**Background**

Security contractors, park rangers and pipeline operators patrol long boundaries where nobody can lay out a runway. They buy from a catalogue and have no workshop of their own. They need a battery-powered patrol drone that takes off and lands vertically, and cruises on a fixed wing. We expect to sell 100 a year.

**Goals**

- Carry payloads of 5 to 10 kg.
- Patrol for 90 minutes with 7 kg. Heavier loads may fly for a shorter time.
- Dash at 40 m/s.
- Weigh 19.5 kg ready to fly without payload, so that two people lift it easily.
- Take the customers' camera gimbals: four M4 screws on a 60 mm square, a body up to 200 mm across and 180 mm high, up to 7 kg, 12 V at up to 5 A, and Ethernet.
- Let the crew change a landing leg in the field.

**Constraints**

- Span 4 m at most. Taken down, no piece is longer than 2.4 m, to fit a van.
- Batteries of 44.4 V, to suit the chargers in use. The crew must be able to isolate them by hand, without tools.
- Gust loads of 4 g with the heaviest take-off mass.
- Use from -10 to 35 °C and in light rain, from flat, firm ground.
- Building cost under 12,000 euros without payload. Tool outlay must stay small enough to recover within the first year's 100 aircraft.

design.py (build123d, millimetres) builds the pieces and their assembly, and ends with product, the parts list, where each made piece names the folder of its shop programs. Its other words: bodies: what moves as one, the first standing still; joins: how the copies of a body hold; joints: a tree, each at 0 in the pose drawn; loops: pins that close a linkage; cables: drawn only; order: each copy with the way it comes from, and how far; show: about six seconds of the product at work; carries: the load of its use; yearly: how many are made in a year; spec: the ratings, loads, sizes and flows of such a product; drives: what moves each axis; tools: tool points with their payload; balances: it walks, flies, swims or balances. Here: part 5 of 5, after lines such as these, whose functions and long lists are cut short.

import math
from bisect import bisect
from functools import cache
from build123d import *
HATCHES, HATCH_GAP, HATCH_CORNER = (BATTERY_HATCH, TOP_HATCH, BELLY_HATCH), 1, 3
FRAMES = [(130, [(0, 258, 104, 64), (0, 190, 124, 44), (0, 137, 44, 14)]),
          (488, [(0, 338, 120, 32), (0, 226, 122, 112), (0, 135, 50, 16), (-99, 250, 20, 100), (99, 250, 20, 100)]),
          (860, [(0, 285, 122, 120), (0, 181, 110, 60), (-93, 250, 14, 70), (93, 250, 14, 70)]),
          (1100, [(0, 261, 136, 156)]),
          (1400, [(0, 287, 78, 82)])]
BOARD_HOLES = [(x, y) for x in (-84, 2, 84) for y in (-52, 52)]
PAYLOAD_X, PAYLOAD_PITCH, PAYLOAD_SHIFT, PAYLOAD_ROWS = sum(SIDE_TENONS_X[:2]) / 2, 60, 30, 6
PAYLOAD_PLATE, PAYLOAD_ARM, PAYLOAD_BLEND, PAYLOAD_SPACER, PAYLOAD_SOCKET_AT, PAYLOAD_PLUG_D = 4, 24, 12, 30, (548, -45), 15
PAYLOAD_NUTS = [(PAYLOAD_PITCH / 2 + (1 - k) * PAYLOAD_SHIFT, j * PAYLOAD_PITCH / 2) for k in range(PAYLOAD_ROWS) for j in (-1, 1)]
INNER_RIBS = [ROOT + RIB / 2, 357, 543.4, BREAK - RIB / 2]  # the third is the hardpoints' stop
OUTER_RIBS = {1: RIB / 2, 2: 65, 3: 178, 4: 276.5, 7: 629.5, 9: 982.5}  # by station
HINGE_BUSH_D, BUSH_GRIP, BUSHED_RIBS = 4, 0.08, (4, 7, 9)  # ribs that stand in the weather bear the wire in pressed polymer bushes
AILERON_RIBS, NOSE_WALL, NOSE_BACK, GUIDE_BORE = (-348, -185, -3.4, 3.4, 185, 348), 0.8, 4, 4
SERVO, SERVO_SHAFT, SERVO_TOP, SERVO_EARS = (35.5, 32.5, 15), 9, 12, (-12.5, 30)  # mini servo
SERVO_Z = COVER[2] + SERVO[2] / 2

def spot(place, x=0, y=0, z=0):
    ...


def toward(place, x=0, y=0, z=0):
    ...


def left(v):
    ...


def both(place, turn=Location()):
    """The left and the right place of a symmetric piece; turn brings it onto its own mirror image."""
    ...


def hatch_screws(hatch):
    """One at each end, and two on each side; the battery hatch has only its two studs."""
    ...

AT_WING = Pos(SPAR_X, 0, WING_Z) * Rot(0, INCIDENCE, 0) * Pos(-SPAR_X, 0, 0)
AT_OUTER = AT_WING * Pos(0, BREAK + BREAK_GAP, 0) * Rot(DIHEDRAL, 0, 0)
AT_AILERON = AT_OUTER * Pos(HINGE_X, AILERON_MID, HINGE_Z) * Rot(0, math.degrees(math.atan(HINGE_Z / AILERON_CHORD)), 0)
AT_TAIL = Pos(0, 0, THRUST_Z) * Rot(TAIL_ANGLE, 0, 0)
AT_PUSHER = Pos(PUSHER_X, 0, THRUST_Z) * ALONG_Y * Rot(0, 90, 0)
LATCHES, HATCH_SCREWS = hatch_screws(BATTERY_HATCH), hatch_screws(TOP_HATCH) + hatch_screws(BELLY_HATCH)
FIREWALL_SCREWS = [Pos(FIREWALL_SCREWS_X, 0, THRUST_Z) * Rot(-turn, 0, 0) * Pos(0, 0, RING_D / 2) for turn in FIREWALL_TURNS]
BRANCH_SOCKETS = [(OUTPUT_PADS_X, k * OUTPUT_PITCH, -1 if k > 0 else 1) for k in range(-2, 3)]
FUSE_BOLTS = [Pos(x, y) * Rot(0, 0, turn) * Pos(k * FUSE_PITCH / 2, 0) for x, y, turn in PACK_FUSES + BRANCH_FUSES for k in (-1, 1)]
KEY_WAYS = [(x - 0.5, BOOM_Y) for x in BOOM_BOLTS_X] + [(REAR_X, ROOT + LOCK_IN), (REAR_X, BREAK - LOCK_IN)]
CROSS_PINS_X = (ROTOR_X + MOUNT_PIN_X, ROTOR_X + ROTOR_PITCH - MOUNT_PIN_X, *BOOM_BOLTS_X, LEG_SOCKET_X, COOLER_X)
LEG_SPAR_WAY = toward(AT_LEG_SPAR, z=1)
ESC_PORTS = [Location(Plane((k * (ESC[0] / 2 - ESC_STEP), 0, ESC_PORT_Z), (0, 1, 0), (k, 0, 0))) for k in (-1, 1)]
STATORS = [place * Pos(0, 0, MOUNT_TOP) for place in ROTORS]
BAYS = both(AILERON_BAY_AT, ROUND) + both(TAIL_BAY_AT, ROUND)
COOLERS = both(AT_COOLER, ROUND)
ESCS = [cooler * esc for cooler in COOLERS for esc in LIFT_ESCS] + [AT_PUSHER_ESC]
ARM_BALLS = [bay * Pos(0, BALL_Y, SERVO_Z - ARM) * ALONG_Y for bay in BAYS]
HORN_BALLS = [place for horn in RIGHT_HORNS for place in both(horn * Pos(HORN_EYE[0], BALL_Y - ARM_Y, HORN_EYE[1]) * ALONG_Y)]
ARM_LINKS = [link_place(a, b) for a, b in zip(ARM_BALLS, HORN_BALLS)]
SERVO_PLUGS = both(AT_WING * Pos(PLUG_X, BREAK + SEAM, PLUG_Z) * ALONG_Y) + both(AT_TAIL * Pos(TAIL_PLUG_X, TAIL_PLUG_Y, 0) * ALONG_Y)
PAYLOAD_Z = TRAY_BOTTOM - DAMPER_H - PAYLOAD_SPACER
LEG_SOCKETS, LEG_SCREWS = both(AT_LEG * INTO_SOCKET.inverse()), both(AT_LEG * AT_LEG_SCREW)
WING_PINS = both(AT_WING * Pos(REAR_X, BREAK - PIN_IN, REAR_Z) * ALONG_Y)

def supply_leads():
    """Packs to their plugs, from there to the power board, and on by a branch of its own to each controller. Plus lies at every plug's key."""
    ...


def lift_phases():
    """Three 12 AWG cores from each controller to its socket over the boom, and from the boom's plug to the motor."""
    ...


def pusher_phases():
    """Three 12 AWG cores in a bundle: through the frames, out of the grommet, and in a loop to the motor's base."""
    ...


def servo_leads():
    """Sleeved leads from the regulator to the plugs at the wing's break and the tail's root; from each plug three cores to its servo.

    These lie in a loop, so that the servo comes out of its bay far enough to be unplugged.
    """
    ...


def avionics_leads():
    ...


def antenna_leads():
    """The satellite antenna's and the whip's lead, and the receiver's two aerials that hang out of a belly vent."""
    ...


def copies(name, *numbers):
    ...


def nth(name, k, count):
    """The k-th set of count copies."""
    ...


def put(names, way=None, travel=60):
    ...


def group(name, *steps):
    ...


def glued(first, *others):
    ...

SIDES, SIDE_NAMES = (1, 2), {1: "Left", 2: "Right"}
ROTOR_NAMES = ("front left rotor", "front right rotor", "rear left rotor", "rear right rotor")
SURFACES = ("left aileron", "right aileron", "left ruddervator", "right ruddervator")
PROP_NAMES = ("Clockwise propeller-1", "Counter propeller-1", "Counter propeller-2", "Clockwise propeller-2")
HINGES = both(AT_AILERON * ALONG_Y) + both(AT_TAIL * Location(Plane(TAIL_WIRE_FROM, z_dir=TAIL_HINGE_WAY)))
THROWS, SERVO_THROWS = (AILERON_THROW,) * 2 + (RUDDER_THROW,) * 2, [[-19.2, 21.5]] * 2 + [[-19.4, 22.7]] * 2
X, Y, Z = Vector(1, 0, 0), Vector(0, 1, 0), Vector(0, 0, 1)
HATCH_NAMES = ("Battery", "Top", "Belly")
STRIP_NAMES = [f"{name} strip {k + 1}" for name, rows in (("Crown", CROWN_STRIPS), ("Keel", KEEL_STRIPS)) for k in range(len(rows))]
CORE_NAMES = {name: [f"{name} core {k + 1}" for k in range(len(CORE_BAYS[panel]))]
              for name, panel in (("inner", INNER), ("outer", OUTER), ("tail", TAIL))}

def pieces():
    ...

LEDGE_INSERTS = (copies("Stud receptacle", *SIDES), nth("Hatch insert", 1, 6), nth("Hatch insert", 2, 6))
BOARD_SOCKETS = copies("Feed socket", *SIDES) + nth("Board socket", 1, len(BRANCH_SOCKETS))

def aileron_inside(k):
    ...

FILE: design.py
def side_cores(k, panel):
    return [f"{SIDE_NAMES[k]} {name}-1" for name in CORE_NAMES[panel]]


def bodies():
    moving = {"frame": []}
    for k, name in enumerate(ROTOR_NAMES, 1):
        moving[name] = [f"Lift rotor-{k}", PROP_NAMES[k - 1], f"Propeller plate-{k}", *nth("Propeller screw", k, 4)]
    moving["pusher"] = ["Pusher rotor-1", "Pusher propeller-1", "Pusher washer-1", "Pusher nut-1"]
    for k, name in enumerate(SURFACES, 1):
        surface = nth("Aileron skin", k, 2) + aileron_inside(k) if k < 3 else [f"Ruddervator-{k - 2}"]
        moving[name] = [*surface, f"Horn-{k}", f"Link ball-{k + 4}", f"Horn ball screw-{k}", f"Horn nut-{k}"]
        moving[f"{name} servo"] = [f"Servo output-{k}", f"Servo arm-{k}", f"Arm screw-{k}", f"Link ball-{k}", f"Arm ball screw-{k}"]
        moving[f"{name} pushrod"] = [f"Pushrod-{k}", *copies("Link socket", k, k + 4), *copies("Pushrod nut", k, k + 4)]
    return moving


def joints():
    def joint(name, at, axis, kind="hinge", on="frame", **more):
        return {"name": name, "type": kind, "on": on, "moves": name, "at": list(at), "axis": list(axis), **more}

    tree = [joint(name, place.position, Z) for name, place in zip(ROTOR_NAMES, STATORS)] + [joint("pusher", AT_PUSHER.position, -X)]
    for k, name in enumerate(SURFACES):
        hand = 1 if k % 2 else -1
        tree += [joint(f"{name} servo", spot(BAYS[k], 0, SERVO_TOP, SERVO_Z), toward(BAYS[k], y=hand), range=SERVO_THROWS[k]),
                 joint(f"{name} pushrod", ARM_BALLS[k].position, toward(ARM_LINKS[k], x=1), "ball", f"{name} servo"),
                 joint(name, HINGES[k].position, toward(HINGES[k], z=hand), range=[-THROWS[k], THROWS[k]])]
    return tree


def joins():
    shells, plates = ["Left shell-1", "Right shell-1"], copies("Side plate", *SIDES)
    frames = [f"Frame {k + 1}-1" for k in range(len(FRAMES))]
    found = glued(*shells) + glued("Battery hatch-1", "Left inlet-1", "Right inlet-1", "Hatch bow-1")
    liners = [f"{name} ledge-1" for name in HATCH_NAMES] + [f"{name}-1" for name in STRIP_NAMES]
    for half in shells:
        found += glued(half, *frames, *liners, "Tail joiner-1", "Tail ring-1", "Fin-1", "Antenna boss-1", "Nose block-1")
    found += glued("Battery ledge-1", frames[0]) + glued("Belly ledge-1", *frames[1:3]) + glued("Nose block-1", "Pitot bush-1")
    for name, inserts in zip(HATCH_NAMES, LEDGE_INSERTS):
        found += glued(f"{name} ledge-1", f"{name} gasket-1")
        found += [[insert, f"{name} ledge-1", "glue" if name == "Battery" else "press"] for insert in inserts]
    # Each receptacle's spring draws its stud's head down on the hatch
    found += [[f"Hatch stud-{k}", f"Stud receptacle-{k}", "clamp"] for k in SIDES]
    found += [[clinch, "Payload plate-1", "press"] for clinch in nth("Payload nut", 1, len(PAYLOAD_NUTS))]
    found += [[part, "Power board-1", "solder"] for part in BOARD_SOCKETS + nth("Fuse terminal", 1, len(FUSE_BOLTS))]
    found += glued("Antenna boss-1", "GNSS nut-1") + glued("Left root nose-1", "Whip nut-1")
    found += glued("Battery tray-1", *frames[:2], *copies("Battery mat", *SIDES)) + glued("Avionics tray-1", *plates)
    found += [join for bearer in copies("Tray bearer", *SIDES) for join in glued(bearer, "Battery tray-1", *frames[:2])]
    # The avionics are held by double-sided tape that peels off again
    found += glued("Avionics tray-1", "Autopilot pad-1", "Radio-1", "Receiver-1", "Servo regulator-1")
    found += glued("Autopilot pad-1", "Autopilot-1") + glued(frames[0], "Airspeed sensor-1")
    # Plugs are held by their sprung contacts and pull out by hand
    found += [[f"{plug}-{k}", f"Speed controller-{k}", "press"] for plug in ("Supply plug", "Motor plug") for k in range(1, len(ESCS) + 1)]
    pairs = (("Battery plug", "Battery socket", 2), ("Feed plug", "Feed socket", 2), ("Board plug", "Board socket", len(BRANCH_SOCKETS)),
             ("Servo jack", "Servo case", 4))
    found += [[f"{plug}-{k}", f"{socket}-{k}", "press"] for plug, socket, count in pairs for k in range(1, count + 1)]
    found += glued("Avionics tray-1", "Payload socket-1") + glued("Fin-1", "Foot pad-3", *copies("Fin dowel", *SIDES))
    found += glued("Tail joiner-1", *copies("Fin dowel", *SIDES), *copies("Tail pin", *SIDES))
    # The straps close by hook and loop, and press the packs onto the mats
    found += [[strap, other, "tie"] for strap in copies("Battery strap", *SIDES)
              for other in ("Battery tray-1", *copies("Battery pack", *SIDES))]
    for k, side in SIDE_NAMES.items():
        inner, outer, tail = ([f"{side} {panel} {face} skin-1" for face in ("upper", "lower")] for panel in ("inner", "outer", "tail"))
        inner_ribs = [f"Inner rib {n + 1}-{k}" for n in range(len(INNER_RIBS))]
        outer_ribs = [f"Outer rib {n}-{k}" for n in OUTER_RIBS]
        nose, root_tail, tail_root = f"{side} root nose-1", f"{side} root tail-1", f"{side} tail root-1"
        found += glued(plates[k - 1], *frames[1:3], "Centre joiner-1", "Rear joiner-1") + glued(frames[1], f"Battery socket-{k}")
        found += glued(shells[k - 1], nose, root_tail) + glued("Tail joiner-1", f"Servo socket-{k + 2}")
        found += glued(nose, root_tail, f"Root socket-{k}")
        found += glued(*inner) + glued(*outer) + glued(*tail)
        for face in inner:
            found += glued(face, *inner_ribs)
        found += glued(f"Inner spar-{k}", *inner_ribs, f"Front hardpoint-{k}") + glued(f"Rear spar-{k}", *inner_ribs, f"Rear hardpoint-{k}")
        for tie, rib in zip(copies("Inner tie", k, k + 2), (inner_ribs[0], inner_ribs[-1])):
            found += glued(tie, rib, f"Inner spar-{k}", f"Rear spar-{k}")
        for core in side_cores(k, "inner"):
            found += glued(core, *inner, f"Inner spar-{k}", f"Rear spar-{k}")
        for core in side_cores(k, "outer"):
            found += glued(core, *outer, f"Outer spar-{k}")
        for point, pin in zip(("Front", "Rear"), nth("Hardpoint pin", k, 2)):
            found += glued(f"{point} hardpoint-{k}", pin, inner_ribs[2])
        found += glued(inner_ribs[2], *nth("Boom socket", k, 2))
        found += glued(inner[1], f"{side} cooler frame-1") + [[plug, inner[0], "snap"] for plug in nth("Blanking plug", k, len(KEY_WAYS))]
        found += glued(inner_ribs[0], f"Root plug-{k}") + glued(inner_ribs[-1], f"Servo socket-{k}")
        for face in outer:
            found += glued(face, *outer_ribs, f"Wing web-{k}", f"{side} wing tip-1")
        found += glued(f"Outer spar-{k}", *outer_ribs) + glued(f"Outer joiner-{k}", *outer_ribs[:3])
        for tie, rib in ((f"Outer tie 1-{k}", outer_ribs[0]), (f"Outer tie 2-{k}", outer_ribs[2])):
            found += glued(tie, rib, f"Outer spar-{k}", f"Outer joiner-{k}")
        found += glued(f"Wing pin-{k}", *outer_ribs[:2]) + glued(outer_ribs[1], f"Wire collar-{k}")
        found += glued(f"Wing web-{k}", *outer_ribs[3:])
        found += [[bush, f"Outer rib {n}-{k}", "press"] for bush, n in zip(nth("Hinge bush", k, len(BUSHED_RIBS)), BUSHED_RIBS)]
        found += glued(outer[1], f"{side} aileron frame-1") + glued(outer_ribs[0], f"Servo plug-{k}")
        halves = nth("Aileron skin", k, 2)
        found += glued(*halves) + glued(halves[1], f"Horn-{k}")
        found += [join for half in halves for join in glued(half, *aileron_inside(k))]
        for face in tail:
            found += glued(face, tail_root, f"Tail rib-{k}", f"Tail web-{k}", *side_cores(k, "tail"), f"Tail tip-{k}")
        found += glued(f"Tail spar-{k}", tail_root, f"Tail rib-{k}", side_cores(k, "tail")[0])
        found += glued(tail_root, f"Servo plug-{k + 2}", f"Wire collar-{k + 2}")
        found += glued(tail[1], f"{side} tail frame-1") + glued(f"Ruddervator-{k}", f"Horn-{k + 2}")
        mounts, saddle = copies("Motor mount", k, k + 2), f"{side} plug saddle-1"
        pinned = [*mounts, *copies("Boom block", k, k + 2), f"{side} leg socket-1", saddle]
        found += glued(f"Boom core-{k}", *pinned) + glued(saddle, *nth("Boom plug", k, 2))
        found += glued(f"{side} leg-1", f"Foot pad-{k}", f"Leg spar-{k}")
        found += glued(f"Boom lower shell-{k}", f"Boom upper shell-{k}", saddle, *mounts)
        found += [join for strip in nth("Boom strip", k, 2) for join in glued(strip, f"Boom lower shell-{k}", f"Boom upper shell-{k}")]
        found += [[pin, other, "glue"] for pin, other in zip(nth("Cross pin", k, len(pinned)), pinned)]
    # Each arm sits on its servo's 25-tooth spline under a screw
    return found + [[f"Servo arm-{k}", f"Servo output-{k}", "press"] for k in range(1, 5)]


def controller_order(k):
    """A controller's two plugs."""
    return [put(f"{plug}-{k}", toward(ESCS[k - 1] * port, z=1), 8) for plug, port in zip(("Supply plug", "Motor plug"), ESC_PORTS)]


def ledge_order(k):
    """A ledge with its inserts and its gasket."""
    name, hatch = HATCH_NAMES[k - 1], HATCHES[k - 1]
    inserts = [put(insert, toward(place, z=1), 15) for insert, place in zip(LEDGE_INSERTS[k - 1], hatch_screws(hatch))]
    return group(f"{name.lower()} ledge", put(f"{name} ledge-1"), *inserts, put(f"{name} gasket-1", Z * hatch[3], 110))


def pin_order(pin):
    """The washer and screw behind a wing pin."""
    way = toward(WING_PINS[pin - 1], z=1)
    return [put(f"Pin washer-{pin}", way, 15), put(f"Pin screw-{pin}", way, 15)]


def skeleton_order():
    holes, branches, bolts = len(BOARD_HOLES), len(BRANCH_SOCKETS), len(FUSE_BOLTS)
    return group(
        "skeleton",
        group("battery floor", put("Battery tray-1"), put(copies("Tray bearer", *SIDES), -Z), put(copies("Battery mat", *SIDES), Z)),
        group("payload mount", put("Payload plate-1"), put(nth("Payload nut", 1, len(PAYLOAD_NUTS)), Z, 15)),
        group("board", put("Power board-1"), put(BOARD_SOCKETS, Z, 15), put(nth("Fuse terminal", 1, bolts), -Z, 15),
              put(copies("Pack fuse", *SIDES) + nth("Branch fuse", 1, branches), -Z, 20), put(nth("Fuse screw", 1, bolts), -Z, 20)),
        ledge_order(1), ledge_order(3),
        put("Avionics tray-1"), put("Side plate-1", -Y), put("Side plate-2", Y), put("Frame 2-1", -X), put("Frame 3-1", X),
        put("@battery floor", -X), put("Frame 1-1", -X), put("Airspeed sensor-1", -X, 20), put("Payload socket-1", -Z, 70),
        put(nth("Standoff", 1, holes), -Z), put(nth("Standoff screw", 1, holes), Z, 90),
        put("@board", -Z), put(nth("Guard standoff", 1, holes), -Z),
        put(copies("Feed plug", *SIDES) + nth("Board plug", 1, branches), Z, 90),
        put("Speed controller-5", -Z), put(nth("Controller screw", 5, 2), Z, 90), *controller_order(5),
        put("Board guard-1", -Z), put(nth("Board screw", 1, holes), -Z),
        put(nth("Damper", 1, 4), -Z, 70), put(nth("Damper screw", 1, 4), Z, 90), put(nth("Payload spacer", 1, 4), -Z, 40),
        put("@payload mount", -Z), put(nth("Plate screw", 1, 4), -Z, 40),
        put("Autopilot pad-1", Z, 100), put("Autopilot-1", Z, 100), put(["Radio-1", "Receiver-1", "Servo regulator-1"], Z, 100),
        put(copies("Battery socket", *SIDES), -X, 40), put("@battery ledge", Z, 110), put("@belly ledge", -Z, 100))


def fuselage_order():
    steps = [
        skeleton_order(), ledge_order(2),
        group("left half", put("Left shell-1"), put("Arming switch-1", Y), put("Switch plate-1", -Y), put(nth("Switch screw", 1, 2), -Y)),
        put("Right shell-1"), put("@skeleton", -Y, 320), put("@top ledge", -Y, 200),
        put(["Nose block-1", "Frame 4-1", "Frame 5-1", "Tail joiner-1", "Tail ring-1", "Grommet-1"], -Y, 130),
        put([f"{name}-1" for name in STRIP_NAMES], -Y, 130), put("@left half", -Y, 200),
        put(["Centre joiner-1", "Rear joiner-1"], -Y, 500),
        put("Pitot bush-1", -X), put("Pitot tube-1", -X, 80), put("Pitot screw-1", Z, 15),
        group("aerial", put("Antenna boss-1"), put("GNSS nut-1", -Z), put("GNSS antenna-1", Z)), put("@aerial", Z),
        group("pusher drive", put("Firewall-1"), put(["Pusher stator-1", "Pusher rotor-1"], X), put(nth("Pusher motor screw", 1, 4), -X)),
        put("@pusher drive", X), *[put(f"Firewall screw-{k}", toward(place, z=1), 20) for k, place in enumerate(FIREWALL_SCREWS, 1)],
        put(copies("Fin dowel", *SIDES), -Z, 80), put("Fin-1", -Z, 130), put("Foot pad-3", -Z, 20)]
    for k, side in SIDE_NAMES.items():
        out, along = Y * (2 * k - 3), toward(SERVO_PLUGS[k + 1], z=1)
        whip = [put("Whip nut-1", -Z, 9), put("Whip antenna-1", Z, 40)] * (k == 1)
        steps += [group(f"root {k}", put(f"{side} root nose-1"), put(f"Root socket-{k}", out), *whip),
                  put(f"@root {k}", out, 280), put(f"{side} root tail-1", out, 120),
                  put([f"Tail pin-{k}", f"Servo socket-{k + 2}"], along)]
    return steps


def servo_order(k):
    out, down = toward(BAYS[k - 1], y=1), toward(BAYS[k - 1], z=-1)
    along, horn_out = toward(ARM_LINKS[k - 1], x=1), toward(HORN_BALLS[k - 1], z=1)
    return [
        group(f"servo {k}", put([f"Servo case-{k}", f"Servo output-{k}"]), put(f"Servo arm-{k}", out, 20), put(f"Arm screw-{k}", out, 20)),
        group(f"bay {k}", put(f"Servo cover-{k}"), put(f"@servo {k}", -down, 50), put(nth("Servo screw", k, 2), out, 45),
              put(f"Servo jack-{k}", -out, 20)),
        put(f"@bay {k}", down, 40), put(nth("Cover screw", k, 4), down, 20),
        group(f"link {k}", put(f"Pushrod-{k}"), put(f"Pushrod nut-{k}", -along, 20), put(f"Pushrod nut-{k + 4}", along, 20),
              put([f"Link socket-{k}", f"Link ball-{k}"], -along, 20), put([f"Link socket-{k + 4}", f"Link ball-{k + 4}"], along, 20)),
        put(f"@link {k}", out, 30), put(f"Arm ball screw-{k}", out, 20),
        put(f"Horn ball screw-{k}", horn_out, 20), put(f"Horn nut-{k}", -horn_out, 20)]


def inner_wing_order(k):
    side, out, up, down = SIDE_NAMES[k], Y * (2 * k - 3), toward(AT_WING, z=1), toward(COOLERS[k - 1], z=-1)
    return [
        group(f"inner floor {k}", put(f"{side} inner lower skin-1"), put(f"{side} cooler frame-1", up)),
        group(f"inner wing {k}", put(f"Inner spar-{k}"),
              *[put(f"{name}-{k}", out, 470) for name in ("Inner rib 1", "Inner tie", "Inner rib 2", "Inner rib 3")],
              put([f"Front hardpoint-{k}", f"Rear hardpoint-{k}"], out), put(f"Inner tie-{k + 2}", out), put(f"Inner rib 4-{k}", out),
              put(f"Rear spar-{k}", out, 470),
              put(nth("Hardpoint pin", k, 2), -out, 15), put(nth("Boom socket", k, 2), out, 15),
              put(f"Root plug-{k}", -out), put(f"Servo socket-{k}", out), put(side_cores(k, "inner"), up),
              put(f"@inner floor {k}", -up), put(f"{side} inner upper skin-1", up)),
        put(f"@inner wing {k}", out, 230), put(f"Wing lock screw-{k}", up, 30),
        group(f"cooler {k}", put(f"Cooler panel-{k}"), put(nth("Speed controller", k, 2), -down), put(nth("Controller screw", k, 4), down),
              *controller_order(2 * k - 1), *controller_order(2 * k)),
        put(f"@cooler {k}", down, 40), put(nth("Cooler screw", k, 4), down, 20)]


def boom_order(k):
    def motor(m):
        return put([f"Lift stator-{m}", f"Lift rotor-{m}", *nth("Lift bearing", m, 2)], Z), put(nth("Lift motor screw", m, 4), -Z)

    side, along = SIDE_NAMES[k], LEG_SPAR_WAY if k == 2 else left(LEG_SPAR_WAY)
    return [
        group(f"leg {k}", put(f"{side} leg-1"), put(f"Leg spar-{k}", -along, 230), put(f"Foot pad-{k}", -Z, 20)),
        group(f"boom {k}", put(f"Boom core-{k}"), put(f"{side} plug saddle-1", X, 480),
              put(f"Boom block-{k}", -X, 490), put(f"Boom block-{k + 2}", X, 390), put(f"{side} leg socket-1", -X, 420),
              put(f"Motor mount-{k}", -X), put(f"Motor mount-{k + 2}", X), put(nth("Cross pin", k, len(CROSS_PINS_X)), Y, 40),
              put(nth("Boom plug", k, 2), Z, 20), put(f"Boom lower shell-{k}", toward(LEG_SOCKETS[k - 1], z=-1), 70),
              put(nth("Boom strip", k, 2), Z, 40), put(f"Boom upper shell-{k}", Z),
              put(f"@leg {k}", along, 70), put(f"Leg screw-{k}", toward(LEG_SCREWS[k - 1], z=1), 20), *motor(k), *motor(k + 2)),
        put(f"@boom {k}", -Z, 80), put([f"Front boom bolt-{k}", f"Rear boom bolt-{k}"], Z)]


def outer_wing_order(k):
    side, out, wing, halves = SIDE_NAMES[k], Y * (2 * k - 3), both(AT_OUTER)[k - 1], nth("Aileron skin", k, 2)
    span, up, aft, over = toward(wing, y=2 * k - 3), toward(wing, z=1), toward(wing, x=1), toward(both(AT_AILERON)[k - 1], z=1)
    ribs = [f"Outer rib {n}-{k}" for n in OUTER_RIBS]
    stack = [ribs[0], f"Outer tie 1-{k}", *ribs[1:3], f"Outer tie 2-{k}", *ribs[3:]]
    return [
        group(f"aileron {k}", put(halves[1]), put(nth("Aileron rib", k, len(AILERON_RIBS)), over, 30),
              put(nth("Aileron nose 1", k, 2) + nth("Aileron nose 2", k, 2), over, 30), put(halves[0], over, 30),
              put(f"Horn-{k}", -up, 30)),
        group(f"outer floor {k}", put(f"{side} outer lower skin-1"), put(f"{side} aileron frame-1", up)),
        group(f"outer wing {k}", put(f"Outer spar-{k}"), *[put(name, span, 1000) for name in stack],
              put(nth("Hinge bush", k, len(BUSHED_RIBS)), span, 10),
              put(f"Wing web-{k}", aft, 110), put([f"Outer joiner-{k}", f"Wing pin-{k}", f"Servo plug-{k}"], -out, 200),
              *pin_order(k), put(f"Wire collar-{k}", up, 30), put(side_cores(k, "outer"), up),
              put(f"@outer floor {k}", -up), put(f"{side} outer upper skin-1", up),
              put(f"{side} wing tip-1", span, 30), put(f"@aileron {k}", aft, 100), put(f"Aileron wire-{k}", -span, 1020),
              put(f"Collar screw-{k}", up, 30), *servo_order(k)),
        put(f"@outer wing {k}", out, 220), put(f"Wing lock screw-{k + 2}", toward(AT_WING, z=1), 30),
        put(nth("Blanking plug", k, len(KEY_WAYS)), toward(AT_WING, z=1), 10)]


def tail_order(k):
    side, tail = SIDE_NAMES[k], both(AT_TAIL)[k - 1]
    span, up = toward(tail, y=2 * k - 3), toward(tail, z=1)
    return [
        group(f"tail floor {k}", put(f"{side} tail lower skin-1"), put(f"{side} tail frame-1", up)),
        group(f"rudder {k}", put(f"Ruddervator-{k}"), put(f"Horn-{k + 2}", -up, 30)),
        group(f"tail {k}", put(f"{side} tail root-1"), put([f"Tail spar-{k}", f"Servo plug-{k + 2}"], span, 90),
              put(f"Tail rib-{k}", span, 30), put(f"@tail floor {k}", -up, 40), put(f"Tail web-{k}", up, 40), put(side_cores(k, "tail"), up, 40),
              put(f"{side} tail upper skin-1", up, 40), put(f"Tail tip-{k}", span, 30),
              put(f"@rudder {k}", X, 100), put(f"Wire collar-{k + 2}", toward(HINGES[k + 1], z=-1), 25),
              put(f"Tail wire-{k}", toward(HINGES[k + 1], z=-1), 400), put(f"Collar screw-{k + 2}", up, 20), *servo_order(k + 2)),
        put(f"@tail {k}", span, 70), put(f"Tail lock screw-{k}", up, 20)]


def side_order(k):
    return inner_wing_order(k) + boom_order(k) + outer_wing_order(k) + tail_order(k)


def last_order():
    steps = [*[{"put": [pack], "path": [[90, 0, 0], [0, 0, 240]]} for pack in copies("Battery pack", *SIDES)],
             {"put": copies("Battery strap", *SIDES), "in_place": "threaded"},
             {"put": copies("Battery plug", *SIDES), "path": [[-45, 0, 0], [0, 0, 110]]},
             group("canopy", put("Battery hatch-1"), put(["Left inlet-1", "Right inlet-1", "Hatch bow-1"], -Z, 100)),
             put("@canopy", Z, 110), put("Top hatch-1", Z), put("Belly hatch-1", -Z, 100),
             *[{**put(f"Hatch stud-{k}", toward(place, z=1), 20),
                "turn": {"at": list(place.position), "axis": list(toward(place, z=1)), "angle": 90}}
               for k, place in enumerate(LATCHES, 1)],
             *[put(f"Hatch screw-{k}", toward(place, z=1), 20) for k, place in enumerate(HATCH_SCREWS, 1)]]
    for k, name in enumerate(PROP_NAMES, 1):
        steps += [put(name, Z, 30), put(f"Propeller plate-{k}", Z, 20), put(nth("Propeller screw", k, 4), Z, 30)]
    return steps + [put("Pusher propeller-1", X), put("Pusher washer-1", X), put("Pusher nut-1", X)]


def flight(lift_turns, pusher_turns, roll, pitch, yaw, seconds):
    move = {name: 360 * lift_turns * way for name, way in zip(ROTOR_NAMES, (-1, 1, 1, -1))}
    throws = (roll, -roll, pitch + yaw, pitch - yaw)
    return {"move": {**move, "pusher": 360 * pusher_turns, **{f"{name} servo": throw for name, throw in zip(SURFACES, throws)}},
            "seconds": seconds, "steady": True}


product = {
    "name": "VTOL fixed-wing patrol drone",
    "yearly": 100,
    "pieces": pieces(),
    "bodies": bodies(),
    "joins": joins(),
    "joints": joints(),
    "loops": [{"between": [f"{name} pushrod", name], "type": "ball", "at": list(ball.position), "axis": list(toward(ball, z=1))}
              for name, ball in zip(SURFACES, HORN_BALLS)],
    "drives": [*[{"joint": name, "by": [f"Lift stator-{k}", f"Lift rotor-{k}"], "rated": 3, "peak": 5.5, "speed": 32000}
                 for k, name in enumerate(ROTOR_NAMES, 1)],
               # At full throttle the controller holds 70 A: the propeller turns at 5500 rpm in still air, and at 6000 at the top speed
               {"joint": "pusher", "by": ["Pusher stator-1", "Pusher rotor-1"], "rated": 2.8, "peak": 4.5, "speed": 36000},
               *[{"joint": f"{name} servo", "by": [f"Servo case-{k}", f"Servo output-{k}"], "rated": 1.1, "peak": 2.3, "speed": 400}
                 for k, name in enumerate(SURFACES, 1)]],
    # What is over 7 kg comes off the packs: two shorter ones (15 Ah at 8.5 kg, 10 Ah at 10 kg) stand against the first frame
    "tools": [{"on": "Payload plate-1", "at": [PAYLOAD_X, 0, PAYLOAD_Z - PAYLOAD_PLATE], "payload_kg": 10}],
    "carries": [{"on": ["Payload plate-1"], "newtons": 98}],
    "balances": True,
    # 44.4 V, 105 A in hover, 175 A in transition, and 414 A for seconds with all five drives at their limits: two 12S packs in parallel,
    # each through an anti-spark plug (the isolator, under the quick hatch), 6 AWG leads, a keyed plug (all for 180 A, 300 A peak)
    # and a 175 A fuse of its own to the power board's shunt. A branch's fuse opens well before these.
    # Each of the five controllers has a branch of its own: an 80 A fuse, then plugs for 90 A and 10 AWG leads, and three 12 AWG phases.
    #   Lift, four: through the root connector, 26 A in hover, limited to 86 A (108% of the fuse, which bears 110% for hours);
    #     the phases go through a boom plug to the motor.
    #   Pusher: under the avionics tray, 15 A in cruise, limited to 70 A.
    #   Each controller runs its own blower, 2 W, from its supply.
    # Each small rail has a fuse of its own on the power board, ahead of its regulator.
    #   7.4 V, 20 A, from the servo regulator: through the root and servo plugs to the four servos (3 A each when stalled).
    #   5 V, 3 A: the autopilot, and through it airspeed sensor, GNSS antenna, receiver and arming switch.
    #   12 V, 3 A: the radio (a coaxial lead to the whip).
    #   12 V, 5 A: the payload socket, which also has Ethernet to the radio, and serial and PWM lines to the autopilot.
    # The controllers sense the motors' back-EMF and brake electrically. The arming switch cuts the autopilot's outputs to all five.
    # A sleeved lead of several cores is one cable here, without the small plugs at the avionics and at the motors
    "cables": supply_leads() + lift_phases() + pusher_phases() + servo_leads() + avionics_leads() + antenna_leads(),
    "order": fuselage_order() + side_order(1) + side_order(2) + last_order(),
    "show": [flight(5, 0, 0, 0, 0, 1.8), flight(8, 3, 0, -19, 0, 1.2), flight(9, 6, 19, 0, 19, 1), flight(9, 9, -19, 0, -19, 1),
             flight(9, 12, 0, 19, 0, 0.8), flight(12, 13, 0, 0, 0, 1.2)],
    "spec": {"grams": 19500, "size": [None, 3500, None], "volts": 44.4},
}
